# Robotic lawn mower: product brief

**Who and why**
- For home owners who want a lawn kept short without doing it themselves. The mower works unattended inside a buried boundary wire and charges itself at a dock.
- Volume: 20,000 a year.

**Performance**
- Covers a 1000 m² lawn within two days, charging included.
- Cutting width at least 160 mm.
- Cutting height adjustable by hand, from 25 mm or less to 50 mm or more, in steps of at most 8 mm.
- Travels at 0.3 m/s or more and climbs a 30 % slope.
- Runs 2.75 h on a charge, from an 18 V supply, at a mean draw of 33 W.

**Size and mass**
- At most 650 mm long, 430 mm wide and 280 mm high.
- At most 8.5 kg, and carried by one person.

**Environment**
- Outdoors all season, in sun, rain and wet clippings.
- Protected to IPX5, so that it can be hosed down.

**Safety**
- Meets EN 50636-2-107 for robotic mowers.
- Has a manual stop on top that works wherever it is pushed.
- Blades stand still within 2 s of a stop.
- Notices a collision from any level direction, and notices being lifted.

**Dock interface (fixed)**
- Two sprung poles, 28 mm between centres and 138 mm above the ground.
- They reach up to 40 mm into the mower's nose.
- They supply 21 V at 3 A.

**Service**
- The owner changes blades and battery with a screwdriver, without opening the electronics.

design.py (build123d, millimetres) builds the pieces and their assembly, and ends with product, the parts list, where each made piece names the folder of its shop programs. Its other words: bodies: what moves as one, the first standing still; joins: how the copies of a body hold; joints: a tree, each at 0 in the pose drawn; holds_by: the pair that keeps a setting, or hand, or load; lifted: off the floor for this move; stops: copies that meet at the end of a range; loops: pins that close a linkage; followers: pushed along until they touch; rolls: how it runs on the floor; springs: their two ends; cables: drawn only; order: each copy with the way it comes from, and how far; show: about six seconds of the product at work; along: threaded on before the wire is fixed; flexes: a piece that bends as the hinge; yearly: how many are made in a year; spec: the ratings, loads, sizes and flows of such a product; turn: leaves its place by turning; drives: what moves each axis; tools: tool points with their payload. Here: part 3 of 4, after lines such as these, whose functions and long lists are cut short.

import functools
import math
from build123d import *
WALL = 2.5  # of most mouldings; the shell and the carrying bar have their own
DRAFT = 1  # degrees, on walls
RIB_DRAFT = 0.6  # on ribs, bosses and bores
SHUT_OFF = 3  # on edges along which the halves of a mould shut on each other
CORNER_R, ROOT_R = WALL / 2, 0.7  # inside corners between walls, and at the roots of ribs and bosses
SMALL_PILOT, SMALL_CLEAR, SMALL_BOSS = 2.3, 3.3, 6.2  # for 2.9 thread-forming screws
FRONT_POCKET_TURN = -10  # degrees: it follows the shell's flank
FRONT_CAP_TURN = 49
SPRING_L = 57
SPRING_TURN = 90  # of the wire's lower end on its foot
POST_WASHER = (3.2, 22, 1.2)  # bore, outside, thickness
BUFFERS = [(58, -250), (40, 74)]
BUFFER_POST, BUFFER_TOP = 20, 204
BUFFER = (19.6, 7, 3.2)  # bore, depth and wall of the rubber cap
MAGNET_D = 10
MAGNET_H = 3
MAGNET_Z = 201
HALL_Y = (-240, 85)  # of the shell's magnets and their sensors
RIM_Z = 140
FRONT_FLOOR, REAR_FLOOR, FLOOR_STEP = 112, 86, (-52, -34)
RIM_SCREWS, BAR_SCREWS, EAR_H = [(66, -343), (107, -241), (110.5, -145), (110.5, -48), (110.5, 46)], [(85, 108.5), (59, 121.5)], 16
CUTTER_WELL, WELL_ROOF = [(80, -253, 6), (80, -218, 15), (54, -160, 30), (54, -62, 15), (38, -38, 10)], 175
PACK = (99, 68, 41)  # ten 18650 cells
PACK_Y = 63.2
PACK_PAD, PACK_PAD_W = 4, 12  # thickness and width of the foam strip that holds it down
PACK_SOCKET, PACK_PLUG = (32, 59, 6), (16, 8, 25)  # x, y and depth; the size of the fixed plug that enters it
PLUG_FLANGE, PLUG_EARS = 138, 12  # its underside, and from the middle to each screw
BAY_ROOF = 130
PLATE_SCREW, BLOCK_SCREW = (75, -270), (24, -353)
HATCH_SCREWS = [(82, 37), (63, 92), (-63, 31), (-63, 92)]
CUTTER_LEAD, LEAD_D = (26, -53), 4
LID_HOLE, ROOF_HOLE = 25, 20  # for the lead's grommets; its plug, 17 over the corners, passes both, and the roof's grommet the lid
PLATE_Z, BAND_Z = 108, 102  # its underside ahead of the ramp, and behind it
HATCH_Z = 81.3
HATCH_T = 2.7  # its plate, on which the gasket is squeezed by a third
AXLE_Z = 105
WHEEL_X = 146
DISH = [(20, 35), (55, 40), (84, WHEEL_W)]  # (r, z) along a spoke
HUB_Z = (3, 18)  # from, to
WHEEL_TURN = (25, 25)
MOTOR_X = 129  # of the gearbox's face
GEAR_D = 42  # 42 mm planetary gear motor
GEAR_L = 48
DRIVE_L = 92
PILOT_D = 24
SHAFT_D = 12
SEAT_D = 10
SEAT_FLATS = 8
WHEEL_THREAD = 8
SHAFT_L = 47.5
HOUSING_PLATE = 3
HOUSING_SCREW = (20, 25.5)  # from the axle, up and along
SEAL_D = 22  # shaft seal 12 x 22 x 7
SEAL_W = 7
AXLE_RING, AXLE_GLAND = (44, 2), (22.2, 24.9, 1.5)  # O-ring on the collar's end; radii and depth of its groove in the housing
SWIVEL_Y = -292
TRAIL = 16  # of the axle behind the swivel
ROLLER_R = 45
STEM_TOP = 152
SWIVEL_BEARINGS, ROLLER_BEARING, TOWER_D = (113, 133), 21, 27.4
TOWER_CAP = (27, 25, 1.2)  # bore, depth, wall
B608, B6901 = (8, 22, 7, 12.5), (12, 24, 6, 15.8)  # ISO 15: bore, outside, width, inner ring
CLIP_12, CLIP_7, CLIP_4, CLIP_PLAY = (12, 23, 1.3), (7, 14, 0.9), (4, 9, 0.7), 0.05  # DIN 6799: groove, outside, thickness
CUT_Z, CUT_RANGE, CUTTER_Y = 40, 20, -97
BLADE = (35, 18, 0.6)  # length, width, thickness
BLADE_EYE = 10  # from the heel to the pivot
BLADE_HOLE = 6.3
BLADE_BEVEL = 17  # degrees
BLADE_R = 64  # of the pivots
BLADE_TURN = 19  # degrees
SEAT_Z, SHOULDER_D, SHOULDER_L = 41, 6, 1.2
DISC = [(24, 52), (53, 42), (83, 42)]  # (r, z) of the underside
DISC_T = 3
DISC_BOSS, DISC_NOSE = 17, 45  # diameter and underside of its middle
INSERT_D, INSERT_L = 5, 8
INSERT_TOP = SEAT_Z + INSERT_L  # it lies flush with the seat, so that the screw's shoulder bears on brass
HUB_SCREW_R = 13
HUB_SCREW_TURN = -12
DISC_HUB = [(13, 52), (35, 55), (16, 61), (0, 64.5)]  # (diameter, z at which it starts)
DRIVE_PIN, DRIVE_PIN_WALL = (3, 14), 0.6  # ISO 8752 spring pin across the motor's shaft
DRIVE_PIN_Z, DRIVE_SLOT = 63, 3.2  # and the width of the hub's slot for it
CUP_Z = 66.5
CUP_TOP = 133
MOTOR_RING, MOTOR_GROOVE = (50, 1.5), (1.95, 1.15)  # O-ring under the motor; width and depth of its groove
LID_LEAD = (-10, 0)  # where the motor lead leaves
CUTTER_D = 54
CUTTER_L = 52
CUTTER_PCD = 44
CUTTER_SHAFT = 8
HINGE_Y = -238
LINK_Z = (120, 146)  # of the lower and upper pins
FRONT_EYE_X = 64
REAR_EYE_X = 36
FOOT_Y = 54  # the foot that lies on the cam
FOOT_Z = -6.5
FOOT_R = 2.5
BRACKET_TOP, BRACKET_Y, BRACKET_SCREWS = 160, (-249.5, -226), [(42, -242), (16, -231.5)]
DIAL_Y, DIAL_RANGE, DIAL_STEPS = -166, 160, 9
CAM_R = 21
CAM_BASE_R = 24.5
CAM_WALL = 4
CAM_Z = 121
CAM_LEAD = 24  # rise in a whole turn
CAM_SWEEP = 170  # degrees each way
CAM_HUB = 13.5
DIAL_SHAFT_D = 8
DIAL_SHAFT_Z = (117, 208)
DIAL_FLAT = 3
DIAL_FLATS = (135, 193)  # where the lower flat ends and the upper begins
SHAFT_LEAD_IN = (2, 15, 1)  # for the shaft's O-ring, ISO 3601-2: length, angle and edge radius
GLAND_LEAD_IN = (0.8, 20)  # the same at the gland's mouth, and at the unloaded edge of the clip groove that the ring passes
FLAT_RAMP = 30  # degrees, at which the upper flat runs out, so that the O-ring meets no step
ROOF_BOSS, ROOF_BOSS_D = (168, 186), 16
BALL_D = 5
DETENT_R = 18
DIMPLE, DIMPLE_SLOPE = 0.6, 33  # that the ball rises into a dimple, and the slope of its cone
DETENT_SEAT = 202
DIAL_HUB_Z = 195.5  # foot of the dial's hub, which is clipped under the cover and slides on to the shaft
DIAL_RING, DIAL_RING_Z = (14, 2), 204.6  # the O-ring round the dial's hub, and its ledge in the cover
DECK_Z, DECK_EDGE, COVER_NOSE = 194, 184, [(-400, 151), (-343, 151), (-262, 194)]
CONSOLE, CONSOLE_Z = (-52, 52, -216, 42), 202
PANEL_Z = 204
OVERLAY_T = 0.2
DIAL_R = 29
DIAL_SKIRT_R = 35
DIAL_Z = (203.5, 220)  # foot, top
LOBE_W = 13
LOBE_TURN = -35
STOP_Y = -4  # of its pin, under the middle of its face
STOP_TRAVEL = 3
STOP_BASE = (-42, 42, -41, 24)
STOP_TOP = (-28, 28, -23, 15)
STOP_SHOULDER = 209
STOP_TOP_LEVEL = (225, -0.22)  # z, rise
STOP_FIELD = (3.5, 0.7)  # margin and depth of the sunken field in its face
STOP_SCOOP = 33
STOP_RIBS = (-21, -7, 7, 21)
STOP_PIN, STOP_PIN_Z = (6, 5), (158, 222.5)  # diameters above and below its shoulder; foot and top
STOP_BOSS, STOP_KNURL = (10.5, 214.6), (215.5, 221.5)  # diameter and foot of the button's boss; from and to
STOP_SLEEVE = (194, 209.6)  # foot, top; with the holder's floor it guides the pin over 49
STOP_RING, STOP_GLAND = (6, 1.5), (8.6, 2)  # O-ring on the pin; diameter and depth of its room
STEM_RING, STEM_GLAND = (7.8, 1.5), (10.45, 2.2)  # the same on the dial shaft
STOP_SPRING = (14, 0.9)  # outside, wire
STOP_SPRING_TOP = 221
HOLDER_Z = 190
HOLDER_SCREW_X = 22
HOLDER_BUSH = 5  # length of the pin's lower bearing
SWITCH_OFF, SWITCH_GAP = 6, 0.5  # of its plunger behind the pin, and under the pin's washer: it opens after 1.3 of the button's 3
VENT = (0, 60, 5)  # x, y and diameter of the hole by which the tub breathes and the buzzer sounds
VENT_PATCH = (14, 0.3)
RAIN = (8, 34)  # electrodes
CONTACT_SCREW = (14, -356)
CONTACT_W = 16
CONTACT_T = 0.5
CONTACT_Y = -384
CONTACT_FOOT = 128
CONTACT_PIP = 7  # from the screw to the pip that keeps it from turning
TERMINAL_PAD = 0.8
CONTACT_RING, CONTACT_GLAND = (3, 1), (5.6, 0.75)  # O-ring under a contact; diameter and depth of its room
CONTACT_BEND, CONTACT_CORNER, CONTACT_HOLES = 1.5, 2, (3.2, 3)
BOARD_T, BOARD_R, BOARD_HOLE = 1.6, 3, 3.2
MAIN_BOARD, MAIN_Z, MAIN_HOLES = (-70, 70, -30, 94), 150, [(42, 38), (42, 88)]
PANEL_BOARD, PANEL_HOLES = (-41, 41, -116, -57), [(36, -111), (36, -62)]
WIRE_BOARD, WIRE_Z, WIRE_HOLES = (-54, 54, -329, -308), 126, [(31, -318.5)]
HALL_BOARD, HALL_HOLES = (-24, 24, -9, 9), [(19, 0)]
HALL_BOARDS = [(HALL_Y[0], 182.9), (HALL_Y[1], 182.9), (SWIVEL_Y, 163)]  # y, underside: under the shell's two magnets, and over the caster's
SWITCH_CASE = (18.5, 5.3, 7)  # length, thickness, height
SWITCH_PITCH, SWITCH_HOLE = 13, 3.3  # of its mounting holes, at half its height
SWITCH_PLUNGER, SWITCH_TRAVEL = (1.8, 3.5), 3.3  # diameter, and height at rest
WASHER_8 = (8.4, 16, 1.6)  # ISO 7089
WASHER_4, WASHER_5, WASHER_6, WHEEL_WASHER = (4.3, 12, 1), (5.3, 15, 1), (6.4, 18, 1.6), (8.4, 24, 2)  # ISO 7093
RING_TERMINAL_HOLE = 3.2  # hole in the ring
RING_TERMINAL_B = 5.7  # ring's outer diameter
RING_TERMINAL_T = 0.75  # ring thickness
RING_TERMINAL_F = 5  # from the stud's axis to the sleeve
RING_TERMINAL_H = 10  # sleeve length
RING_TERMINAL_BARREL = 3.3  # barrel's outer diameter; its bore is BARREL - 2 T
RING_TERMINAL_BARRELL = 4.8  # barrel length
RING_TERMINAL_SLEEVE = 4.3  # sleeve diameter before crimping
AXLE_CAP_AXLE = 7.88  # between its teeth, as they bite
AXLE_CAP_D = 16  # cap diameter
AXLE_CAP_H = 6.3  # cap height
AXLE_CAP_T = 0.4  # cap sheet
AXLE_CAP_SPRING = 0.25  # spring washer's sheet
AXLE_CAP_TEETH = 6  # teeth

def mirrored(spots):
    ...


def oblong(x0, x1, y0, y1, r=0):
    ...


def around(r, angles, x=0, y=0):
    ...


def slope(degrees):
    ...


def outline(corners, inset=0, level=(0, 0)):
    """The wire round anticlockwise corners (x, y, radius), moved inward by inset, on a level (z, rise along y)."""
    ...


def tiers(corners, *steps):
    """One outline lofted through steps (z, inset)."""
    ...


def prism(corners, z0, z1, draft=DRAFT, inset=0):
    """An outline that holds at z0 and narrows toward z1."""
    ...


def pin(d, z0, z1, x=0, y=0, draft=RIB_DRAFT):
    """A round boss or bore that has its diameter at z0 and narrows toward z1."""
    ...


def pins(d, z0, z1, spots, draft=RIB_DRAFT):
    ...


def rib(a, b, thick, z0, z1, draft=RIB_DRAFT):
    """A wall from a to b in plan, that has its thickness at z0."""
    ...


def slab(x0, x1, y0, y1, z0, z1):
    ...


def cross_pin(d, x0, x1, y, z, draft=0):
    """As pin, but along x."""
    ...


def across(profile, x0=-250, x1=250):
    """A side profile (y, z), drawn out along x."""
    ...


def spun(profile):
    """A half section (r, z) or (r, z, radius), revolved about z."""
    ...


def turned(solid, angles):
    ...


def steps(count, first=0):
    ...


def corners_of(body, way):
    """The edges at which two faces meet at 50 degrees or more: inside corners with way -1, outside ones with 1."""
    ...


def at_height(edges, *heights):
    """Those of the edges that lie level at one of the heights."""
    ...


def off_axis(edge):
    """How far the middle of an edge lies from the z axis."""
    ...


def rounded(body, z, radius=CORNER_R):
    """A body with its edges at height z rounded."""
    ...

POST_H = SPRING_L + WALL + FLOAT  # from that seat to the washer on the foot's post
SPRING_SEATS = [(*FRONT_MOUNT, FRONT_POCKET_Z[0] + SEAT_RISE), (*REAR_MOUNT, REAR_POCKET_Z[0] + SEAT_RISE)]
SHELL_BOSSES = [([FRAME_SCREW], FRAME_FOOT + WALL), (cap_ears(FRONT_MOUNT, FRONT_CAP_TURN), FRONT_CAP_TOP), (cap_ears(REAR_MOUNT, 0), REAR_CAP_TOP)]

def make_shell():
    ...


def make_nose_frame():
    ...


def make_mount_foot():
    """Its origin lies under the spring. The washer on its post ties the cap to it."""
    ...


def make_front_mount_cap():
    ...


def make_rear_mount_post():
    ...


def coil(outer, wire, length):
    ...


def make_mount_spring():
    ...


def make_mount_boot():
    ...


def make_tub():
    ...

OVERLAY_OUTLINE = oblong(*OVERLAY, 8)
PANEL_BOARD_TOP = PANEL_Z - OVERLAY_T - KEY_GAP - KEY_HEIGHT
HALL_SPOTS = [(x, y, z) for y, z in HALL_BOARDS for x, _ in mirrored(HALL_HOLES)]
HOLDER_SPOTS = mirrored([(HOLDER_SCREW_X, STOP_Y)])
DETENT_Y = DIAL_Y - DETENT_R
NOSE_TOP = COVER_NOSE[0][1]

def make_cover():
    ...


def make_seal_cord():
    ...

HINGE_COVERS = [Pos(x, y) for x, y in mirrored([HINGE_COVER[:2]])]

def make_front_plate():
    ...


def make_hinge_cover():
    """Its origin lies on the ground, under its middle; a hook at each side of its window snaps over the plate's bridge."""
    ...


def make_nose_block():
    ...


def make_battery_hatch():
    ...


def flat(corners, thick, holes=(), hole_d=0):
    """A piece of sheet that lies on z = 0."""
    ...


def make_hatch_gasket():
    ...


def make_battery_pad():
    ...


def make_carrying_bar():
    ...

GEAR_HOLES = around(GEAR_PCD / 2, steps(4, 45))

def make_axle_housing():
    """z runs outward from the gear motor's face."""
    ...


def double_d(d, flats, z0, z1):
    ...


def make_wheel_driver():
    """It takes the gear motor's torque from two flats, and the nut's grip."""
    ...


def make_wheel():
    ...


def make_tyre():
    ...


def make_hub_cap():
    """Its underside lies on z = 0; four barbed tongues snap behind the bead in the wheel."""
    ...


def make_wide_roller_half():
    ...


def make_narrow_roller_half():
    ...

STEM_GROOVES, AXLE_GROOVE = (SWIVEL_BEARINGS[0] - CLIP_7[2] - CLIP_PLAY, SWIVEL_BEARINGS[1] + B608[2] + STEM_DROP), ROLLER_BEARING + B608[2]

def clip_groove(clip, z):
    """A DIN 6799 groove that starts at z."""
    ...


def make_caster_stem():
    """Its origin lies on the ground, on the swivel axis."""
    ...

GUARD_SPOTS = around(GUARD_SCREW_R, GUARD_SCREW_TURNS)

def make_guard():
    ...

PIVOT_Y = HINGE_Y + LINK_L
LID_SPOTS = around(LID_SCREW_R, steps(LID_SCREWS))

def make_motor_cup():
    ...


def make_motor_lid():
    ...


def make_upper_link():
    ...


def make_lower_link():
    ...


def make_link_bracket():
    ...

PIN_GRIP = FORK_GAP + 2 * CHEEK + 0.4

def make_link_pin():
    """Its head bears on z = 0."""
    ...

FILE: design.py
CAM_TOP = LINK_Z[1] + FOOT_Z - FOOT_R * math.hypot(1, CAM_LEAD / (2 * math.pi * (CAM_R - CAM_WALL / 2))) + 0.02


def d_section(play, z0, z1, draft=RIB_DRAFT):
    """A bore for the dial shaft at a flat, that has its play at z0."""
    d = DIAL_SHAFT_D
    return pin(d + play, z0, z1, draft=draft) & prism(oblong(-d, DIAL_FLAT + play / 2, -d, d), z0, z1, draft)


def make_height_cam():
    """A cup whose rim is one turn of a helix; the link's foot lies on it at the front, and the rim follows the foot's arc outward."""
    low = CAM_TOP - CAM_LEAD * CAM_SWEEP / 360

    def outside(turn):
        swing = math.asin(CAM_LEAD * turn / 360 / FOOT_Y)
        return CAM_R + FOOT_Y * (1 - math.cos(swing)) + FOOT_Z * math.sin(swing)

    def section(turn):
        z = CAM_TOP + CAM_LEAD * turn / 360
        lean = (z - CAM_Z) * slope(RIB_DRAFT)
        foot = math.radians(turn / CAM_SWEEP)  # the foot runs a degree further at each end, for draft
        base, top = outside(turn + turn / CAM_SWEEP), outside(turn)
        profile = [(base - CAM_WALL, foot, CAM_Z + 1), (base, foot, CAM_Z + 1), (top - lean, 0, z), (top - CAM_WALL + lean, 0, z)]
        return Wire.make_polygon([(r, CAM_R * ahead, z) for r, ahead, z in profile]).rotate(Axis.Z, turn - 90)

    with BuildPart() as cam:
        add(pin(2 * CAM_BASE_R, CAM_Z, min(CAM_Z + WALL, low)))
        add(Solid.make_loft([section(turn) for turn in range(-CAM_SWEEP, CAM_SWEEP + 1, 10)]))
        add(pin(CAM_HUB + 0.6, CAM_Z, ROOF_BOSS[0] - 0.3))
        fillet([edge for edge in corners_of(cam.part, -1) if off_axis(edge) < CAM_R - CAM_WALL + 1], CORNER_R)
        add([d_section(0.05, CAM_Z, DIAL_FLATS[0], -RIB_DRAFT), pin(DIAL_SHAFT_D + 0.4, DIAL_FLATS[0], ROOF_BOSS[0], draft=-DRAFT)], mode=Mode.SUBTRACT)
    return cam.part


DIAL_GROOVES = (CAM_Z - CLIP_7[2] - CLIP_PLAY, ROOF_BOSS[1] + WASHER_8[2])

def make_dial_shaft():
    """The greased O-ring goes on over the cone at its upper end; the dial slides on to the flat there as the cover comes down."""
    r, (foot, top), (lead, angle, edge_r) = DIAL_SHAFT_D / 2, DIAL_SHAFT_Z, SHAFT_LEAD_IN
    with BuildPart() as shaft:
        add(spun([(0, foot), (r - 0.5, foot), (r, foot + 0.5), (r, top - lead, edge_r), (r - lead * slope(angle), top, edge_r / 2), (0, top)]))
        add([clip_groove(CLIP_7, z) for z in DIAL_GROOVES], mode=Mode.SUBTRACT)
        (lead, angle), z = GLAND_LEAD_IN, DIAL_GROOVES[1]
        add(spun([(r, z - lead), (r, z), (r - lead * slope(angle), z)]), mode=Mode.SUBTRACT)
        add(slab(DIAL_FLAT, r, -r, r, foot, DIAL_FLATS[0]), mode=Mode.SUBTRACT)
        with BuildSketch(Plane.XZ):
            Polygon((DIAL_FLAT, DIAL_FLATS[1]), (DIAL_FLAT + r, DIAL_FLATS[1] - r / slope(FLAT_RAMP)), (DIAL_FLAT + r, top), (DIAL_FLAT, top), align=None)
        extrude(amount=r, both=True, mode=Mode.SUBTRACT)
    return shaft.part


HUB_SPOTS = around(HUB_SCREW_R, steps(3, HUB_SCREW_TURN))
BLADE_TURNS = steps(3, BLADE_TURN)


def make_disc_hub():
    """The shaft's end screw draws its slot on to the drive pin."""
    with BuildPart() as hub:
        for (d, z0), (_, z1) in zip(DISC_HUB, DISC_HUB[1:]):
            with Locations((0, 0, z0)):
                Cylinder(d / 2, z1 - z0, align=(Align.CENTER, Align.CENTER, Align.MIN))
        chamfer([e for e in hub.edges().filter_by(GeomType.CIRCLE) if e.radius > HUB_SCREW_R or e.center().Z in (DISC_HUB[0][1], DISC_HUB[-1][1])], 0.4)
        with Locations((0, 0, DISC_HUB[-1][1])):
            CounterSinkHole(CUTTER_SHAFT / 2, CUTTER_SHAFT / 2 + 0.3, counter_sink_angle=90)
            with Locations(*HUB_SPOTS):
                Hole(2)
        add(slab(-DISC_HUB[2][0], DISC_HUB[2][0], -DRIVE_SLOT / 2, DRIVE_SLOT / 2, DRIVE_PIN_Z - DRIVE_PIN[0] / 2, DISC_HUB[-1][1]), mode=Mode.SUBTRACT)
    return hub.part


def make_disc():
    (r0, z0), (r1, z1), (r2, _) = DISC
    boss, nose = DISC_BOSS / 2, DISC_NOSE
    pivots = around(BLADE_R, BLADE_TURNS)
    with BuildPart() as disc:
        add(spun([(0, nose), (boss - 0.2, nose, 1.5), (boss, z0), (r0, z0, 8), (r1, z1, 20), (r2, z1), (r2 - 0.05, z1 + DISC_T, 1.5), (r1 + 0.5, z1 + DISC_T, 17),
                  (r0 + 0.5, z0 + DISC_T, 11), (DISC_HUB[0][0] / 2 + 0.05, z0 + DISC_T), (DISC_HUB[0][0] / 2 + 0.05, nose + WALL), (0, nose + WALL)]))
        add(pins(14, z1 + 0.5, SEAT_Z, pivots, 20) + pins(INSERT_D + 5.5, z1 + 1, INSERT_TOP + 1.2, pivots))
        for r, sweep_ in ((BLADE_R + 5, 50), (BLADE_R, 44)):  # wipers beside each blade's seat
            wiper = Solid.revolve(Face(Wire.make_polygon([(r - 1.2, 0, z1 + 0.5), (r - 0.4, 0, SEAT_Z + 0.2), (r + 0.4, 0, SEAT_Z + 0.2), (r + 1.2, 0, z1 + 0.5)])), sweep_, Axis.Z)
            add(turned(wiper, [a - sweep_ / 2 for a in BLADE_TURNS]))
        add(pins(INSERT_D - 0.06, INSERT_TOP, INSERT_TOP - INSERT_L, pivots, 0) + pins(4.2, INSERT_TOP, INSERT_TOP + 1.2, pivots, 0), mode=Mode.SUBTRACT)
        add(pins(4.4, z0 + DISC_T, z0, HUB_SPOTS, 0), mode=Mode.SUBTRACT)
    return disc.part


def make_blade():
    """Its pivot is the origin, and it points along x."""
    length, width, thick = BLADE
    with BuildPart() as blade:
        with BuildSketch(Plane.YZ.offset(-BLADE_EYE)):
            Trapezoid(width, thick, BLADE_BEVEL, align=(Align.CENTER, Align.MIN))
        extrude(amount=length)
        Hole(BLADE_HOLE / 2)
    return blade.part


def dial_grip(wall):
    """The dial's round grip with its three lobes, or with wall the room in it."""
    (foot, top), tip, half, leave = DIAL_Z, DIAL_SKIRT_R - 1.2, LOBE_W / 2, math.radians(22)
    root = (DIAL_R - half * math.sin(leave)) / math.cos(leave)
    root_r, tip_r = (0.5, 0) if wall else (3, 1.5)
    lobe = [(root, -half, root_r), (tip, -half, tip_r), (tip, half, tip_r), (root, half, root_r), (*around(DIAL_R / math.cos(math.pi / 3 - leave), [60])[0], DIAL_R)]
    corners = [(*tuple(Vector(x, y).rotate(Axis.Z, a))[:2], r) for a in steps(3, LOBE_TURN) for x, y, r in lobe]
    with BuildPart() as grip:
        add(prism(corners, foot, top - wall, 3, wall))
        if wall:
            fillet(at_height(grip.edges(), top - wall), CORNER_R)
        add(spun([(DIAL_R - 1.5 - wall, top - wall + 0.2), (tip + 2, top - wall - 4.5 - wall / 2), (tip + 2, top + 1)]), mode=Mode.SUBTRACT)
    return grip.part


def make_dial():
    """Its origin lies on the ground, on its axis."""
    foot, top = DIAL_Z
    groove = Rot(0, 0, -90) * across([(13, top + 0.1), (DIAL_R - 3, top - 1.1), (DIAL_SKIRT_R + 1, top - 5.4), (DIAL_SKIRT_R + 1, top + 1)], -2.8, 2.8)
    with BuildPart() as dial:
        add(spun([(0, foot), (DIAL_SKIRT_R, foot), (DIAL_SKIRT_R - 0.05, foot + WALL, 0.5), (DIAL_R - 0.1, foot + WALL, CORNER_R), (DIAL_R - 0.4, foot + 2 * WALL), (0, foot + 2 * WALL)]))
        add(dial_grip(0))
        add([dial_grip(WALL), *turned(groove, steps(3, LOBE_TURN))], mode=Mode.SUBTRACT)
        hub = DIAL_RING[0] / 2
        add(pin(2 * hub + 0.5, top - 1, DIAL_HUB_Z))
        add([rib((0, 13), (0, DIAL_R - 2), 2.1, top - 2, foot + 1), rib((0, hub - 1), (0, 14), 2.1, top - 2, foot + 6.5)])  # meets the detent's boss at both ends of the range
        fillet([edge for edge in at_height(corners_of(dial.part, -1), top - WALL) if off_axis(edge) < hub + 1 and edge.length > hub], CORNER_R)
        add(turned(rib((hub - 1, 0), (hub + 1.4, 0), 2, top - 2, DIAL_RING_Z + DIAL_RING[1] + 0.4), steps(3, 30)))  # keep the O-ring down
        r = DIAL_SHAFT_D / 2
        add([d_section(0.45, DIAL_HUB_Z, top - WALL), pin(2 * r + 1.6, DIAL_HUB_Z, DIAL_HUB_Z + 2, draft=45)], mode=Mode.SUBTRACT)
        add(spun([(CLIP_12[0] / 2, DIAL_CLIP_Z), (hub + 1, DIAL_CLIP_Z), (hub + 1, DIAL_CLIP_Z + CLIP_12[2] + 0.15), (CLIP_12[0] / 2, DIAL_CLIP_Z + CLIP_12[2] + 0.15)]), mode=Mode.SUBTRACT)
        mouth = (DIMPLE + BALL_D / 2 * (1 / math.cos(math.radians(DIMPLE_SLOPE)) - 1)) / slope(DIMPLE_SLOPE)
        add(pins(2 * mouth, top - WALL, top - WALL + DIMPLE + 0.15, around(DETENT_R, steps(DIAL_STEPS, 270)), 90 - DIMPLE_SLOPE), mode=Mode.SUBTRACT)
    return dial.part


DIAL_CLIP_Z = CONSOLE_Z - WALL - CLIP_12[2]
BALL_Z = DIAL_Z[1] - WALL + DIMPLE - BALL_D / 2
DETENT_SPRING = (4.6, 0.6, BALL_Z - 1.75 - DETENT_SEAT)  # outside, wire, fitted length


def make_detent_spring():
    return coil(*DETENT_SPRING)


STOP_FOOT = CONSOLE_Z + STOP_TRAVEL


def stop_body(wall):
    z, rise = STOP_TOP_LEVEL
    x0, x1, y0, y1 = STOP_TOP
    brow = oblong(x0 - 4.5, x1 + 4.5, y0 - 4, y1 + 4.5, 5)
    body = Solid.make_loft([outline(oblong(*STOP_BASE, 5), wall, (STOP_FOOT, 0)), outline(oblong(*STOP_BASE, 5), wall + 0.1, (STOP_SHOULDER - wall / 3, 0)),
                            outline(brow, wall, (z - 3.2 - wall / 2, rise)), outline(oblong(*STOP_TOP, 3), wall / 3, (z - wall, rise))], ruled=True)
    return body if wall else body.fillet(2, body.faces().sort_by(Axis.Z)[-1].edges())


def make_stop_button():
    top, front = STOP_TOP_LEVEL[0] + 8, STOP_BASE[2]
    recess = oblong(-STOP_SCOOP, STOP_SCOOP, front - 6, STOP_TOP[2] - 6, 2)
    (margin, deep), (z, rise) = STOP_FIELD, STOP_TOP_LEVEL
    field = Solid.make_loft([outline(oblong(*STOP_TOP, 6), margin + 2.5, (z - deep, rise)), outline(oblong(*STOP_TOP, 6), margin - 0.5, (z + deep / 5, rise))], ruled=True)
    with BuildPart() as scoop:  # the ribbed hollow in its front
        add(tiers(recess, (STOP_SHOULDER + 1, 0), (top, -0.8)))
        add([rib((x, front - 8), (x, STOP_TOP[2]), 2, STOP_SHOULDER, top) for x in STOP_RIBS], mode=Mode.SUBTRACT)
        fillet([edge for edge in corners_of(scoop.part, 1) if (edge @ 0.5).Z < top - 1], ROOT_R)
        add(Plane((0, 0, STOP_TOP_LEVEL[0] - 4), z_dir=(0, -STOP_TOP_LEVEL[1], 1)) * slab(-60, 60, -60, 60, 0, 30), mode=Mode.SUBTRACT)
    with BuildPart() as room:
        add(stop_body(WALL))
        add(tiers(oblong(-STOP_SCOOP, STOP_SCOOP, front - 6, STOP_TOP[2] - 6), (STOP_SHOULDER + 1 - WALL, -WALL), (top, -WALL - 0.8)), mode=Mode.SUBTRACT)
        add(pin(*STOP_BOSS, top, 0, STOP_Y, -RIB_DRAFT), mode=Mode.SUBTRACT)
        fillet([edge for edge in corners_of(room.part, 1) if edge.is_closed], CORNER_R)
        add([rib(*around(STOP_SPRING[0] / 2 + 1.5, (a, a + 180), 0, STOP_Y), 1.8, top, STOP_SPRING_TOP) for a in (0, 90)], mode=Mode.SUBTRACT)
    with BuildPart() as button:
        add(stop_body(0))
        add([scoop.part, room.part, field], mode=Mode.SUBTRACT)
        add([pin(STOP_PIN[0] - 0.06, STOP_BOSS[1], STOP_PIN_Z[1], 0, STOP_Y, 0), pin(STOP_PIN[0] + 0.8, STOP_BOSS[1], STOP_BOSS[1] + 1, 0, STOP_Y, 45)], mode=Mode.SUBTRACT)
    return button.part


STOP_UNDER = STOP_SLEEVE[0] - WASHER_5[2]  # of the washer that stops the button's rise and presses the switch
STOP_GROOVE = STOP_UNDER - CLIP_4[2] - CLIP_PLAY


def make_stop_pin():
    """Its origin lies on the ground, on its axis; its upper end is knurled for the button."""
    (big, small), (foot, top), shoulder = (d / 2 for d in STOP_PIN), STOP_PIN_Z, STOP_SLEEVE[0]
    with BuildPart() as stop_pin:
        add(spun([(0, foot), (small - 0.5, foot), (small, foot + 0.5), (small, shoulder), (big, shoulder), (big, top - 0.5), (big - 0.5, top), (0, top)]))
        add(clip_groove(CLIP_4, STOP_GROOVE), mode=Mode.SUBTRACT)
    return stop_pin.part


STOP_SPRING_FOOT = STOP_SLEEVE[1] + WASHER_6[2]  # on the washer that keeps the pin's O-ring down


def make_stop_spring():
    return coil(*STOP_SPRING, STOP_SPRING_TOP - STOP_SPRING_FOOT)


HOLDER_HALF, HOLDER_FRONT, HOLDER_FACE, HOLDER_POST = HOLDER_SCREW_X + 5, STOP_Y - 7, STOP_Y + SWITCH_OFF + SWITCH_CASE[1] / 2, 9
HOLDER_ROOM = SWITCH_CASE[0] / 2 + 1.5  # half the width between its sides
SWITCH_Z = STOP_UNDER - SWITCH_GAP - SWITCH_PLUNGER[1] - SWITCH_CASE[2] / 2
SWITCH_HOLES = [side * SWITCH_PITCH / 2 for side in (1, -1)]


def holder_seat():
    """What the switch and its screws take from the holder's back."""
    half = SWITCH_CASE[0] / 2 + 0.4
    pilots = [Plane.XZ * pin(SMALL_PILOT, -HOLDER_FACE, -HOLDER_FACE - HOLDER_POST, x, SWITCH_Z, 0) for x in SWITCH_HOLES]
    return slab(-half, half, HOLDER_FACE - 1, HOLDER_FACE, SWITCH_Z - SWITCH_CASE[2] / 2 - 0.5, HOLDER_Z).fuse(*pilots)


def holder_front():
    """All that lies ahead of the holder's open side."""
    foot = STOP_PIN_Z[0]
    return across([(HOLDER_FRONT - 10, foot), (HOLDER_FRONT + (HOLDER_Z - foot) * slope(SHUT_OFF), foot), (HOLDER_FRONT, HOLDER_Z), (HOLDER_FRONT - 10, HOLDER_Z)])


def make_switch_holder():
    """A stirrup that is open at the front: the switch is screwed to its back, and its floor is the lower bearing of the stop pin."""
    under, foot, side = HOLDER_Z - WALL, STOP_PIN_Z[0], HOLDER_ROOM + WALL
    with BuildPart() as holder:
        add(prism(oblong(-HOLDER_HALF, HOLDER_HALF, HOLDER_FRONT - 1, HOLDER_FACE + HOLDER_POST + 1.5, 4), HOLDER_Z, under))
        add(prism(oblong(-side, side, HOLDER_FRONT - 5, HOLDER_FACE + WALL, 2 + WALL), HOLDER_Z, foot, RIB_DRAFT))
        fillet(corners_of(holder.part, -1), CORNER_R)
        add([rib((x, HOLDER_FACE), (x, HOLDER_FACE + HOLDER_POST), SMALL_BOSS - 0.6, under + 1, SWITCH_Z - 2.8) for x in SWITCH_HOLES])
        room = prism(oblong(-HOLDER_ROOM, HOLDER_ROOM, HOLDER_FRONT - 5, HOLDER_FACE - 0.05, 2), HOLDER_Z, foot + WALL, RIB_DRAFT)
        add([rounded(room, foot + WALL), holder_front(), holder_seat()], mode=Mode.SUBTRACT)
        add(pin(STOP_PIN[1] + 5, foot + 1, foot + HOLDER_BUSH, 0, STOP_Y))
        add([pin(STOP_PIN[1] + 0.2, foot, foot + HOLDER_BUSH, 0, STOP_Y, -RIB_DRAFT), pin(STOP_PIN[1] + 1.6, foot + HOLDER_BUSH, foot + HOLDER_BUSH - 1, 0, STOP_Y, 45)], mode=Mode.SUBTRACT)
        add(pins(SMALL_CLEAR, HOLDER_Z, under, HOLDER_SPOTS, 0), mode=Mode.SUBTRACT)
    return holder.part


def make_overlay():
    return flat(OVERLAY_OUTLINE, OVERLAY_T)


CONTACT_REACH, CONTACT_TAIL, CONTACT_DROP = CONTACT_SCREW[1] - CONTACT_Y, CONTACT_PIP + 4, NOSE_TOP - CONTACT_FOOT


def make_charging_contact():
    """Its screw hole is the origin."""
    with BuildPart() as contact:
        y, t = -CONTACT_REACH, CONTACT_T
        section = [(CONTACT_TAIL, 0, 0), (CONTACT_TAIL, t, 0), (y, t, CONTACT_BEND + t), (y, -CONTACT_DROP, 0), (y + t, -CONTACT_DROP, 0), (y + t, 0, CONTACT_BEND)]
        extrude(Face(Plane.YZ * outline(section)), CONTACT_W / 2, both=True)
        fillet(contact.edges().filter_by(Axis.Z).group_by(Axis.Y)[-1] + contact.edges().filter_by(Axis.Y).group_by(Axis.Z)[0], CONTACT_CORNER)
        with Locations((0, 0, t)):
            Hole(CONTACT_HOLES[0] / 2, t)
            with Locations((0, CONTACT_PIP)):
                Hole(CONTACT_HOLES[1] / 2, t)
    return contact.part


def board(size, holes):
    return flat(oblong(*size, BOARD_R), BOARD_T, mirrored(holes), BOARD_HOLE)


def make_main_board():
    return board(MAIN_BOARD, MAIN_HOLES)


def make_panel_board():
    return board(PANEL_BOARD, PANEL_HOLES)


def make_boundary_board():
    return board(WIRE_BOARD, WIRE_HOLES)


def make_hall_board():
    return board(HALL_BOARD, HALL_HOLES)


# Bought parts, drawn simply to their catalogue sizes
def pan_head(d, height):
    """A pan head on z = 0 with its cross recess."""
    with BuildPart() as head:
        add(spun([(0, 0), (d / 2, 0), (d / 2, height, height * 0.5), (0, height)]))
        add(turned(rib((-d * 0.3, 0), (d * 0.3, 0), d * 0.13, height, height * 0.45, 8), (0, 90)), mode=Mode.SUBTRACT)
    return head.part


def tapping_screw(d, length):
    with BuildPart() as screw:
        add(pan_head(1.9 * d, 0.83 * d))
        add(spun([(0, -length), (0.1 * d, -length), (d / 2, 0.8 * d - length), (d / 2, 0), (0, 0)]))
    return screw.part


def machine_screw(d, length, head_d, head_h, shoulder=None):
    with BuildPart() as screw:
        add(pan_head(head_d, head_h))
        add(spun([(0, -length), (0.38 * d, -length), (d / 2, 0.12 * d - length), (d / 2, 0), (0, 0)]))
        if shoulder:
            add(pin(shoulder[0], 0, -shoulder[1], draft=0))
    return screw.part


def make_housing_screw():
    return tapping_screw(3.9, 13)


def make_long_screw():
    return tapping_screw(3.9, 16)


def make_bar_screw():
    return tapping_screw(3.9, 22)


def make_board_screw():
    return tapping_screw(2.9, 8)


def make_lid_screw():
    return tapping_screw(2.9, 9.5)


def make_switch_screw():
    return tapping_screw(2.9, 13)


def make_gearbox_screw():
    return machine_screw(3, 8, 5.6, 2.4)


def make_terminal_screw():
    return machine_screw(3, 12, 5.6, 2.4)


def make_cutter_screw():
    return machine_screw(4, 10, 8, 3.1)


def make_disc_screw():
    return machine_screw(4, 8, 8, 3.1)


def make_blade_screw():
    return machine_screw(4, 10, 9, 2.4, (SHOULDER_D, SHOULDER_L))


def nut(d, flats, height, collar=0):
    with BuildPart() as part:
        with BuildSketch():
            RegularPolygon(flats / 2, 6, major_radius=False)
        extrude(amount=height)
        if collar:
            add(pin(flats - 0.8, height, height + collar, draft=20))
        Hole(d / 2)
    return part.part


def make_wheel_nut():
    return nut(WHEEL_THREAD, 13, 6.8, 2.4)


NUT_3 = 2.4  # height of ISO 4032 M3


def make_terminal_nut():
    return nut(3, 5.5, NUT_3)


def make_terminal_lock_nut():
    return nut(3, 5.5, NUT_3, 1.6)


def washer(bore, outside, thick):
    return coil(outside, (outside - bore) / 2, thick)


def make_wheel_washer():
    return washer(*WHEEL_WASHER)


def make_dial_washer():
    return washer(*WASHER_8)


def make_seat_washer():
    return washer(*WASHER_6)


def make_stop_washer():
    return washer(*WASHER_5)


def make_cutter_washer():
    return washer(*WASHER_4)


def make_mount_washer():
    return washer(*POST_WASHER)


def make_insert():
    return coil(INSERT_D, (INSERT_D - 4) / 2, -INSERT_L)


def e_clip(groove, outside, thick):
    """Its mouth looks along +x."""
    with BuildPart() as clip:
        with BuildSketch():
            Circle(outside / 2)
            Circle(groove / 2, mode=Mode.SUBTRACT)
            Polygon((0, -groove * 0.35), (outside / 2, -groove * 0.52), (outside / 2, groove * 0.52), (0, groove * 0.35), align=None, mode=Mode.SUBTRACT)
        extrude(amount=thick)
    return clip.part


def make_dial_clip():
    return e_clip(*CLIP_12)


def make_stem_clip():
    return e_clip(*CLIP_7)


def make_pin_clip():
    return e_clip(*CLIP_4)


def inner_ring(bore, outside, width, ring):
    return coil(ring, (ring - bore) / 2, width)


def outer_ring(bore, outside, width, ring):
    seal, lip = outside / 2 - 0.12 * (outside - bore), ring / 2 + 0.05
    return spun([(lip, 0.3), (seal, 0.3), (seal, 0), (outside / 2, 0), (outside / 2, width), (seal, width), (seal, width - 0.3), (lip, width - 0.3)])


def ball_row(bore, outside, width, ring, play=0):
    """The room that the balls sweep, or with play the inner raceway."""
    return Solid.make_torus((bore + outside) / 4, 0.28 * (outside - bore) / 2 + play, Plane.XY.offset(width / 2))


def make_caster_bearing_inner():
    with BuildPart() as ring:
        add(inner_ring(*B608))
        add(ball_row(*B608, play=0.05), mode=Mode.SUBTRACT)
    return ring.part


def make_caster_bearing_outer():
    with BuildPart() as ring:
        add([outer_ring(*B608), ball_row(*B608)])
    return ring.part


def make_axle_bearing_inner():
    return inner_ring(*B6901)


def make_axle_bearing_outer():
    return outer_ring(*B6901)


def make_shaft_seal():
    r, big = SHAFT_D / 2, SEAL_D / 2
    return spun([(r + 1.5, 0), (big, 0), (big, SEAL_W), (big - 1.3, SEAL_W), (big - 1.3, 2), (r + 2.1, 2), (r + 2.4, 6.5), (r + 1.6, 6.6), (r, 5), (r + 1.4, 2)])


def o_ring(bore, cord):
    with BuildPart() as ring:
        Torus((bore + cord) / 2, cord / 2)
    return ring.part


def make_axle_o_ring():
    return o_ring(*AXLE_RING)


def make_lid_o_ring():
    return o_ring(57, 2)


def make_motor_o_ring():
    return o_ring(*MOTOR_RING)


def make_stem_o_ring():
    return o_ring(*STEM_RING)


def make_stop_o_ring():
    return o_ring(*STOP_RING)


def make_dial_o_ring():
    return o_ring(*DIAL_RING)


def make_contact_o_ring():
    return o_ring(*CONTACT_RING)


def grommet(hole_d):
    """As fitted: stretched over the lead, and squeezed into its hole."""
    r, hole, lip = LEAD_D / 2, hole_d / 2, hole_d / 2 + 1.5
    return spun([(r, -1.8), (lip, -1.8, 0.7), (lip, 0), (hole, 0), (hole, WALL), (lip, WALL), (lip, WALL + 1.8, 0.7), (r, WALL + 1.8)])


def make_lid_grommet():
    return grommet(LID_HOLE)


def make_roof_grommet():
    return grommet(ROOF_HOLE)


def end_cap(bore, deep, wall):
    """Its mouth lies on z = 0."""
    r = bore / 2
    return spun([(r, 0), (r + wall, 0), (r + wall, deep + wall, 2), (0, deep + wall), (0, deep), (r, deep)])


def make_tower_cap():
    return end_cap(*TOWER_CAP)


def make_buffer():
    return end_cap(*BUFFER)


def make_vent_patch():
    return pin(VENT_PATCH[0], 0, -VENT_PATCH[1], draft=0)


def make_magnet():
    with BuildPart() as magnet:
        Cylinder(MAGNET_D / 2, MAGNET_H, align=(Align.CENTER, Align.CENTER, Align.MIN))
        chamfer(magnet.edges().filter_by(GeomType.CIRCLE), 0.2)
    return magnet.part


def make_detent_ball():
    with BuildPart() as ball:
        Sphere(BALL_D / 2)
    return ball.part


CUTTER_HOLES = around(CUTTER_PCD / 2, steps(4, 45))
SEAT_FROM, SEAT_TO = (WHEEL_X + z - MOTOR_X for z in HUB_Z)


def make_wheel_motor():
    """Gearbox face on z = 0."""
    r, pilot = GEAR_D / 2, PILOT_D / 2 - 0.05
    with BuildPart() as motor:
        add(spun([(0, -DRIVE_L), (r - 1, -DRIVE_L, 1.5), (r - 1, -GEAR_L), (r, -GEAR_L), (r, 0, 0.5), (pilot, 0), (pilot, 2), (pilot - 1.4, 2), (pilot - 1.4, 1),
                  (SHAFT_D / 2 + 0.05, 1), (SHAFT_D / 2 + 0.05, -20), (0, -20)]))
        add(pins(3, 0, -8, GEAR_HOLES, 0), mode=Mode.SUBTRACT)
    return motor.part


def make_wheel_motor_shaft():
    with BuildPart() as shaft:
        add(spun([(0, -20), (SHAFT_D / 2, -20), (SHAFT_D / 2, SEAT_FROM - 0.4), (SHAFT_D / 2 - 0.4, SEAT_FROM), (0, SEAT_FROM)]))
        add(double_d(SEAT_D, SEAT_FLATS, SEAT_FROM, SEAT_TO - 0.5))
        add(pin(WHEEL_THREAD, SEAT_TO - 0.5, SHAFT_L, draft=0))
        chamfer(shaft.edges().sort_by(Axis.Z)[-1], 0.6)
    return shaft.part


CUTTER_FACE = CUP_Z + WALL


def make_cutter_motor():
    """Its face lies on z = 0, and its shaft leaves downward."""
    r, bore = CUTTER_D / 2, CUTTER_SHAFT / 2 + 0.05
    with BuildPart() as motor:
        add(spun([(bore, -2), (8.9, -2), (8.9, 0), (r, 0, 0.5), (r, CUTTER_L, 3), (0, CUTTER_L), (0, CUTTER_L - 6), (bore, CUTTER_L - 6)]))
        add(pins(4, 0, 9, CUTTER_HOLES, 0), mode=Mode.SUBTRACT)
    return motor.part


SHAFT_END, SHAFT_TAP = DISC_HUB[0][1] + 0.5 - CUTTER_FACE, 8  # it ends inside the hub; depth of its M4 hole


def make_cutter_motor_shaft():
    r, end = CUTTER_SHAFT / 2 - 0.01, SHAFT_END
    with BuildPart() as shaft:
        add(spun([(0, end), (r - 0.5, end), (r, end + 0.5), (r, CUTTER_L - 6), (0, CUTTER_L - 6)]))
        add([pin(4, end, end + SHAFT_TAP, draft=0), cross_pin(DRIVE_PIN[0], -2 * r, 2 * r, 0, DRIVE_PIN_Z - CUTTER_FACE)], mode=Mode.SUBTRACT)
    return shaft.part


def make_drive_pin():
    """As it sits, sprung against its hole, with its slit nearly shut."""
    d, length = DRIVE_PIN
    with BuildPart() as pin_:
        with BuildSketch():
            Circle(d / 2 + 0.02)
            Circle(d / 2 - DRIVE_PIN_WALL, mode=Mode.SUBTRACT)
        extrude(amount=length)
        chamfer(pin_.edges().filter_by(GeomType.CIRCLE).sort_by(SortBy.RADIUS)[-2:], 0.3)
        add(slab(-d, 0, -0.1, 0.1, 0, length), mode=Mode.SUBTRACT)
    return pin_.part


def make_battery():
    with BuildPart() as pack:
        Box(*PACK, align=(Align.CENTER, Align.CENTER, Align.MIN))
        fillet(pack.edges().filter_by(Axis.Y), 8)
        chamfer(pack.faces().filter_by(Axis.Y).edges(), 2)
        x, y, deep = PACK_SOCKET
        with Locations((x, y - PACK_Y, PACK[2])):
            Box(PACK_PLUG[0] + 0.2, PACK_PLUG[1] + 0.2, 2 * deep, mode=Mode.SUBTRACT)
    return pack.part


PLUG_FOOT = REAR_FLOOR + PACK[2] - PACK_SOCKET[2]


def make_battery_plug():
    """Its nose lies on z = 0, and has a lead-in for the pack's play."""
    with BuildPart() as plug:
        Box(*PACK_PLUG, align=(Align.CENTER, Align.CENTER, Align.MIN))
        chamfer(plug.edges().group_by(Axis.Z)[0], 1.2)
        with BuildSketch(Plane.XY.offset(PLUG_FLANGE - PLUG_FOOT)):
            SlotCenterToCenter(2 * PLUG_EARS, PACK_PLUG[1], rotation=90)
            with GridLocations(0, 2 * PLUG_EARS, 1, 2):
                Circle(SMALL_CLEAR / 2, mode=Mode.SUBTRACT)
        extrude(amount=WALL)
    return plug.part


def make_stop_switch():
    """Its origin lies between its mounting holes."""
    with BuildPart() as case:
        Box(*SWITCH_CASE)
        chamfer(case.edges().filter_by(Axis.Y), 0.4)
        add(pin(SWITCH_PLUNGER[0] + 0.1, SWITCH_CASE[2] / 2, -2, draft=0), mode=Mode.SUBTRACT)
        with BuildSketch(Plane.XZ):
            with GridLocations(SWITCH_PITCH, 0, 2, 1):
                Circle(SWITCH_HOLE / 2)
        extrude(amount=SWITCH_CASE[1], both=True, mode=Mode.SUBTRACT)
    return case.part


def make_stop_switch_plunger():
    r, foot, tip = SWITCH_PLUNGER[0] / 2, SWITCH_TRAVEL - 2, SWITCH_CASE[2] / 2 + SWITCH_PLUNGER[1]
    return spun([(0, foot), (r, foot), (r, tip, 0.5), (0, tip)])


def make_ring_terminal_terminal():
    with BuildPart() as terminal:
        with BuildSketch():
            Circle(RING_TERMINAL_B / 2)
            with Locations((RING_TERMINAL_F / 2 - 0.1, 0)):
                Rectangle(RING_TERMINAL_F - 0.2, 0.85 * RING_TERMINAL_BARREL)  # the neck, which runs into the barrel
            Circle(RING_TERMINAL_HOLE / 2, mode=Mode.SUBTRACT)
        extrude(amount=RING_TERMINAL_T)
        with BuildSketch(Plane.YZ.offset(RING_TERMINAL_F - 0.8)):
            with Locations((0, RING_TERMINAL_BARREL / 2)):
                Circle(RING_TERMINAL_BARREL / 2)
                Circle(RING_TERMINAL_BARREL / 2 - RING_TERMINAL_T, mode=Mode.SUBTRACT)
        extrude(amount=RING_TERMINAL_BARRELL)
    return terminal.part


def make_ring_terminal_sleeve():
    with BuildPart() as sleeve:
        with BuildSketch(Plane.YZ.offset(RING_TERMINAL_F)):
            with Locations((0, RING_TERMINAL_BARREL / 2)):
                Circle(RING_TERMINAL_SLEEVE / 2)
                Circle(RING_TERMINAL_BARREL / 2 + 0.03, mode=Mode.SUBTRACT)
        extrude(amount=RING_TERMINAL_H)
        fillet(sleeve.edges().filter_by(GeomType.CIRCLE).group_by(Axis.X)[-1].sort_by(SortBy.RADIUS)[-1], 0.2)
    return sleeve.part


def axle_cap_helper(r, h):
    """A solid dome: a short straight rim below, a ball's cap above."""
    rise = 0.65 * AXLE_CAP_H
    ball = (r * r + rise * rise) / (2 * rise)
    with BuildPart() as dome:
        with Locations((0, 0, h / 2)):
            Cylinder(r, h)
        with Locations((0, 0, h - ball)):
            Sphere(ball, mode=Mode.INTERSECT)
    return dome.part


def make_axle_cap_washer():
    edge, rise = AXLE_CAP_D / 2 - AXLE_CAP_T, 0.07 * AXLE_CAP_D
    with BuildPart() as washer:
        with Locations((0, 0, rise / 2 + AXLE_CAP_SPRING)):
            Cone(edge, AXLE_CAP_AXLE / 2, rise)  # dished, so that its teeth bite when pulled
        with Locations((0, 0, AXLE_CAP_SPRING / 2)):
            Cylinder(edge, AXLE_CAP_SPRING)
        with Locations((0, 0, rise / 2)):
            Cone(edge - 0.3, AXLE_CAP_AXLE / 2 - 0.3, rise, mode=Mode.SUBTRACT)
        Cylinder(AXLE_CAP_AXLE / 2, 4 * rise + 4, mode=Mode.SUBTRACT)
        with PolarLocations(AXLE_CAP_AXLE / 2 + AXLE_CAP_D * 0.03, AXLE_CAP_TEETH):
            Box(AXLE_CAP_D * 0.12, AXLE_CAP_AXLE * 0.1 + 0.4, 4 * rise + 4, mode=Mode.SUBTRACT)  # slots between the teeth
    return washer.part


def make_axle_cap_cap():
    with BuildPart() as cap:
        add(axle_cap_helper(AXLE_CAP_D / 2, AXLE_CAP_H))
        add(axle_cap_helper(AXLE_CAP_D / 2 - AXLE_CAP_T, AXLE_CAP_H - AXLE_CAP_T), mode=Mode.SUBTRACT)
    return cap.part


def down(x, y, z):
    """A screw that goes in from above."""
    return Pos(x, y, z)


def up(x, y, z):
    """A screw that goes in from below."""
    return Pos(x, y, z) * Rot(180, 0, 0)


SIDES = (1, -1)
AXLES = [Pos(side * MOTOR_X, 0, AXLE_Z) * Rot(0, side * 90, 0) for side in SIDES]
WHEELS = [Pos(side * WHEEL_X, 0, AXLE_Z) * Rot(0, side * 90, 0) * Rot(0, 0, turn) for side, turn in zip(SIDES, WHEEL_TURN)]
SWIVEL, CUTTER, DIAL = Pos(0, SWIVEL_Y), Pos(0, CUTTER_Y), Pos(0, DIAL_Y)
ROLLER = Pos(0, SWIVEL_Y + TRAIL, ROLLER_R) * Rot(0, -90, 0)
CASTER_BEARINGS = [SWIVEL * Pos(0, 0, z) for z in SWIVEL_BEARINGS] + [ROLLER * Pos(0, 0, z) for z in (-ROLLER_BEARING - B608[2], ROLLER_BEARING)]

BLADES = [CUTTER * Rot(0, 0, a) * Pos(BLADE_R, 0) for a in BLADE_TURNS]
SPRING_FEET = [(side * x, y, z) for x, y, z in SPRING_SEATS for side in SIDES]
FOOT_TURNS = (FRONT_POCKET_TURN, -FRONT_POCKET_TURN, 0, 0)
PINS = [Pos(side * (x + PIN_GRIP / 2), y, z) * Rot(0, -side * 90, 0) for x, y in ((FRONT_EYE_X, HINGE_Y), (REAR_EYE_X, PIVOT_Y)) for z in LINK_Z for side in SIDES]
TERMINALS = [(x, y, NOSE_TOP + CONTACT_T, NOSE_TOP - WALL - TERMINAL_PAD, 90) for x, y in mirrored([CONTACT_SCREW])]  # place, top, underside, way of the wire
TERMINALS += [(x, y, CONSOLE_Z, CONSOLE_Z - WALL - TERMINAL_PAD, 270) for x, y in mirrored([RAIN])]
RINGS = [Pos(x, y, under - NUT_3) * Rot(0, 0, turn) * Rot(180, 0, 0) for x, y, _, under, turn in TERMINALS]  # each between two nuts, so that no plastic lies in its joint
STOP, SWITCH_AT = Pos(0, STOP_Y), Pos(0, STOP_Y + SWITCH_OFF, SWITCH_Z)

if __name__ == "__main__":
    wheel, tyre, hub_cap, housing = make_wheel(), make_tyre(), make_hub_cap(), make_axle_housing()
    spring, boot, front_cap, rear_post = make_mount_spring(), make_mount_boot(), make_front_mount_cap(), make_rear_mount_post()
    screw, long_screw, bar_screw, board_screw = make_housing_screw(), make_long_screw(), make_bar_screw(), make_board_screw()
    foot, cutter_washer, hinge_cover = make_mount_foot(), make_cutter_washer(), make_hinge_cover()
    stem_clip, pin_clip, link_pin, lid_screw = make_stem_clip(), make_pin_clip(), make_link_pin(), make_lid_screw()
    gearbox_screw, terminal_screw, cutter_screw, disc_screw = make_gearbox_screw(), make_terminal_screw(), make_cutter_screw(), make_disc_screw()
    assembly = Compound(children=[
        make_tub(),  # Tub-1
        make_cover(),  # Cover-1
        make_seal_cord(),  # Seal cord-1
        make_shell(),  # Shell-1
        make_nose_frame(),  # Nose frame-1
        *[Pos(0, y, MAGNET_Z) * make_magnet() for y in HALL_Y],  # Magnet
        *[Pos(x, y, BUFFER_TOP - BUFFER[1]) * make_buffer() for x, y in mirrored(BUFFERS)],  # Buffer
        *[Pos(seat_) * Rot(0, 0, turn) * foot for seat_, turn in zip(SPRING_FEET, FOOT_TURNS)],  # Mount foot
        *[Pos(seat_) * Rot(0, 0, turn + SPRING_TURN) * spring for seat_, turn in zip(SPRING_FEET, FOOT_TURNS)],  # Mount spring
        *[Pos(seat_) * boot for seat_ in SPRING_FEET],  # Mount boot
        *[Pos(x, y, z + POST_H) * make_mount_washer() for x, y, z in SPRING_FEET],  # Mount washer
        *[Pos(x, y, z + SPRING_L) * Rot(0, 0, math.copysign(FRONT_CAP_TURN, x)) * front_cap for x, y, z in SPRING_FEET[:2]],  # Front mount cap
        *[Pos(x, y, z + SPRING_L) * rear_post for x, y, z in SPRING_FEET[2:]],  # Rear mount post
        *[up(x, y, z - WALL) * screw for spots, z in SHELL_BOSSES for x, y in mirrored(spots)],  # Housing screw
        make_front_plate(),  # Front plate-1
        *[place * hinge_cover for place in HINGE_COVERS],  # Hinge cover
        *[up(x, y, PLATE_Z) * screw for x, y in mirrored([PLATE_SCREW])],  # Housing screw
        make_nose_block(),  # Nose block-1
        *[up(x, y, FRONT_FLOOR - 4) * screw for x, y in mirrored([BLOCK_SCREW])],  # Housing screw
        Pos(0, PACK_Y, REAR_FLOOR) * make_battery(),  # Battery-1
        Pos(*PACK_SOCKET[:2], PLUG_FOOT) * make_battery_plug(),  # Battery plug-1
        Pos(0, 0, BAY_ROOF - PACK_PAD) * make_battery_pad(),  # Battery pad-1
        Pos(0, 0, HATCH_Z + HATCH_T) * make_hatch_gasket(),  # Hatch gasket-1
        make_battery_hatch(),  # Battery hatch-1
        *[up(x, y, HATCH_Z + 0.7) * screw for x, y in HATCH_SCREWS],  # Housing screw
        make_carrying_bar(),  # Carrying bar-1
        *[down(x, y, RIM_Z + WALL) * bar_screw for x, y in mirrored(BAR_SCREWS)],  # Bar screw
        *[down(x, y, RIM_Z + WALL) * long_screw for x, y in mirrored(RIM_SCREWS)],  # Long screw
        *[up(x, y, BRACKET_TOP - 3) * long_screw for x, y in mirrored(BRACKET_SCREWS)],  # Long screw
        *[axle * Pos(j * HOUSING_SCREW[0], k * HOUSING_SCREW[1], HOUSING_PLATE) * long_screw for axle in AXLES for j in SIDES for k in SIDES],  # Long screw
        *[axle * housing for axle in AXLES],  # Axle housing
        *[axle * make_wheel_motor() for axle in AXLES],  # Wheel motor
        *[axle * Rot(0, 0, turn) * make_wheel_motor_shaft() for axle, turn in zip(AXLES, WHEEL_TURN)],  # Wheel motor shaft
        *[axle * Pos(x, y, HOUSING_PLATE) * gearbox_screw for axle in AXLES for x, y in GEAR_HOLES],  # Gearbox screw
        *[axle * Pos(0, 0, 2) * make_axle_bearing_outer() for axle in AXLES],  # Axle bearing outer ring
        *[axle * Pos(0, 0, 2) * make_axle_bearing_inner() for axle in AXLES],  # Axle bearing inner ring
        *[axle * up(0, 0, 3.5 + B6901[2] + SEAL_W) * make_shaft_seal() for axle in AXLES],  # Shaft seal
        *[axle * Pos(0, 0, AXLE_GLAND[2] / 2) * make_axle_o_ring() for axle in AXLES],  # Axle O-ring
        *[place * make_wheel_driver() for place in WHEELS],  # Wheel driver
        *[place * wheel for place in WHEELS],  # Wheel
        *[place * tyre for place in WHEELS],  # Tyre
        *[place * Pos(0, 0, HUB_Z[1]) * make_wheel_washer() for place in WHEELS],  # Wheel washer
        *[place * Pos(0, 0, HUB_Z[1] + WHEEL_WASHER[2]) * make_wheel_nut() for place in WHEELS],  # Wheel nut
        *[place * Pos(0, 0, DISH[0][1] - 1.5) * hub_cap for place in WHEELS],  # Hub cap
        SWIVEL * make_caster_stem(),  # Caster stem-1
        ROLLER * make_wide_roller_half(),  # Wide roller half-1
        ROLLER * make_narrow_roller_half(),  # Narrow roller half-1
        *[place * make_caster_bearing_outer() for place in CASTER_BEARINGS],  # Caster bearing outer ring
        *[place * make_caster_bearing_inner() for place in CASTER_BEARINGS],  # Caster bearing inner ring
        *[SWIVEL * Pos(0, 0, z + CLIP_PLAY / 2) * stem_clip for z in STEM_GROOVES],  # Stem clip
        ROLLER * Pos(0, 0, -AXLE_GROOVE - CLIP_7[2] - CLIP_PLAY / 2) * stem_clip,  # Stem clip
        ROLLER * Pos(0, 0, AXLE_GROOVE) * make_axle_cap_washer(),  # Axle cap washer-1
        ROLLER * Pos(0, 0, AXLE_GROOVE) * make_axle_cap_cap(),  # Axle cap-1
        SWIVEL * Pos(0, 0, STEM_TOP) * make_magnet(),  # Magnet
        SWIVEL * Pos(0, 0, STEM_TOP + MAGNET_H + 2 - TOWER_CAP[1]) * make_tower_cap(),  # Tower cap-1
        make_link_bracket(),  # Link bracket-1
        Pos(0, HINGE_Y, LINK_Z[0]) * make_lower_link(),  # Lower link-1
        Pos(0, HINGE_Y, LINK_Z[1]) * make_upper_link(),  # Upper link-1
        *[place * link_pin for place in PINS],  # Link pin
        *[place * Pos(0, 0, PIN_GRIP + CLIP_PLAY / 2) * Rot(0, 0, 90 if k > 3 else 270) * pin_clip for k, place in enumerate(PINS)],  # Pin clip
        CUTTER * make_motor_cup(),  # Motor cup-1
        CUTTER * make_motor_lid(),  # Motor lid-1
        CUTTER * Pos(0, 0, CUP_TOP - 0.75) * make_lid_o_ring(),  # Lid O-ring-1
        CUTTER * Pos(*LID_LEAD, CUP_TOP) * make_lid_grommet(),  # Lid grommet-1
        Pos(*CUTTER_LEAD, WELL_ROOF) * make_roof_grommet(),  # Roof grommet-1
        *[CUTTER * down(x, y, CUP_TOP + WALL) * lid_screw for x, y in LID_SPOTS],  # Lid screw
        CUTTER * Pos(0, 0, CUTTER_FACE - MOTOR_GROOVE[1] / 2) * make_motor_o_ring(),  # Motor O-ring-1
        CUTTER * Pos(0, 0, CUTTER_FACE) * make_cutter_motor(),  # Cutter motor-1
        CUTTER * Pos(0, 0, CUTTER_FACE) * make_cutter_motor_shaft(),  # Cutter motor shaft-1
        *[CUTTER * up(x, y, CUP_Z) * cutter_washer for x, y in CUTTER_HOLES],  # Cutter washer
        *[CUTTER * up(x, y, CUP_Z - WASHER_4[2]) * cutter_screw for x, y in CUTTER_HOLES],  # Cutter screw
        CUTTER * make_guard(),  # Guard-1
        *[CUTTER * up(x, y, CUP_Z - WALL) * cutter_washer for x, y in GUARD_SPOTS],  # Cutter washer
        *[CUTTER * up(x, y, CUP_Z - WALL - WASHER_4[2]) * screw for x, y in GUARD_SPOTS],  # Housing screw
        CUTTER * Pos(-DRIVE_PIN[1] / 2, 0, DRIVE_PIN_Z) * Rot(0, 90, 0) * make_drive_pin(),  # Drive pin-1
        CUTTER * make_disc_hub(),  # Disc hub-1
        CUTTER * make_disc(),  # Disc-1
        *[CUTTER * up(x, y, DISC[0][1]) * disc_screw for x, y in HUB_SPOTS],  # Disc screw
        CUTTER * up(0, 0, DISC_HUB[0][1]) * cutter_washer,  # Cutter washer
        CUTTER * up(0, 0, DISC_HUB[0][1] - WASHER_4[2]) * disc_screw,  # Disc screw
        *[place * Pos(0, 0, INSERT_TOP) * make_insert() for place in BLADES],  # Insert
        *[place * Pos(0, 0, SEAT_Z - SHOULDER_L) * make_blade() for place in BLADES],  # Blade
        *[place * up(0, 0, SEAT_Z - SHOULDER_L) * make_blade_screw() for place in BLADES],  # Blade screw
        DIAL * make_height_cam(),  # Height cam-1
        DIAL * make_dial_shaft(),  # Dial shaft-1
        *[DIAL * Pos(0, 0, z + CLIP_PLAY / 2) * stem_clip for z in DIAL_GROOVES],  # Stem clip
        DIAL * Pos(0, 0, ROOF_BOSS[1]) * make_dial_washer(),  # Dial washer-1
        DIAL * Pos(0, 0, ROOF_BOSS[1] - STEM_GLAND[1] / 2) * make_stem_o_ring(),  # Stem O-ring-1
        DIAL * Pos(0, 0, DIAL_RING_Z + DIAL_RING[1] / 2) * make_dial_o_ring(),  # Dial O-ring-1
        DIAL * make_dial(),  # Dial-1
        DIAL * Pos(0, 0, DIAL_CLIP_Z) * make_dial_clip(),  # Dial clip-1
        Pos(0, DETENT_Y, BALL_Z) * make_detent_ball(),  # Detent ball-1
        Pos(0, DETENT_Y, DETENT_SEAT) * make_detent_spring(),  # Detent spring-1
        make_stop_button(),  # Stop button-1
        STOP * make_stop_pin(),  # Stop pin-1
        STOP * Pos(0, 0, STOP_SPRING_FOOT) * make_stop_spring(),  # Stop spring-1
        STOP * Pos(0, 0, STOP_SLEEVE[1]) * make_seat_washer(),  # Seat washer-1
        STOP * Pos(0, 0, STOP_SLEEVE[1] - STOP_GLAND[1] / 2) * make_stop_o_ring(),  # Stop O-ring-1
        STOP * Pos(0, 0, STOP_UNDER) * make_stop_washer(),  # Stop washer-1
        STOP * Pos(0, 0, STOP_GROOVE + CLIP_PLAY / 2) * Rot(0, 0, 90) * pin_clip,  # Pin clip
        make_switch_holder(),  # Switch holder-1
        SWITCH_AT * make_stop_switch(),  # Stop switch-1
        SWITCH_AT * make_stop_switch_plunger(),  # Stop switch plunger-1
        *[SWITCH_AT * Pos(x, -SWITCH_CASE[1] / 2) * Rot(90, 0, 0) * make_switch_screw() for x in SWITCH_HOLES],  # Switch screw
        *[up(x, y, HOLDER_Z - WALL) * lid_screw for x, y in HOLDER_SPOTS],  # Lid screw
        *[down(x, y, z + POST_H + POST_WASHER[2]) * lid_screw for x, y, z in SPRING_FEET],  # Lid screw
        Pos(*VENT[:2], DECK_Z - WALL) * make_vent_patch(),  # Vent patch-1
        Pos(0, 0, PANEL_Z - OVERLAY_T) * make_overlay(),  # Overlay-1
        Pos(0, 0, PANEL_BOARD_TOP - BOARD_T) * make_panel_board(),  # Panel board-1
        *[up(x, y, PANEL_BOARD_TOP - BOARD_T) * board_screw for x, y in mirrored(PANEL_HOLES)],  # Board screw
        *[Pos(0, y, z) * make_hall_board() for y, z in HALL_BOARDS],  # Hall board
        *[up(*spot) * board_screw for spot in HALL_SPOTS],  # Board screw
        Pos(0, 0, MAIN_Z) * make_main_board(),  # Main board-1
        *[down(x, y, MAIN_Z + BOARD_T) * board_screw for x, y in mirrored(MAIN_HOLES)],  # Board screw
        Pos(0, 0, WIRE_Z) * make_boundary_board(),  # Boundary board-1
        *[down(x, y, WIRE_Z + BOARD_T) * board_screw for x, y in mirrored(WIRE_HOLES)],  # Board screw
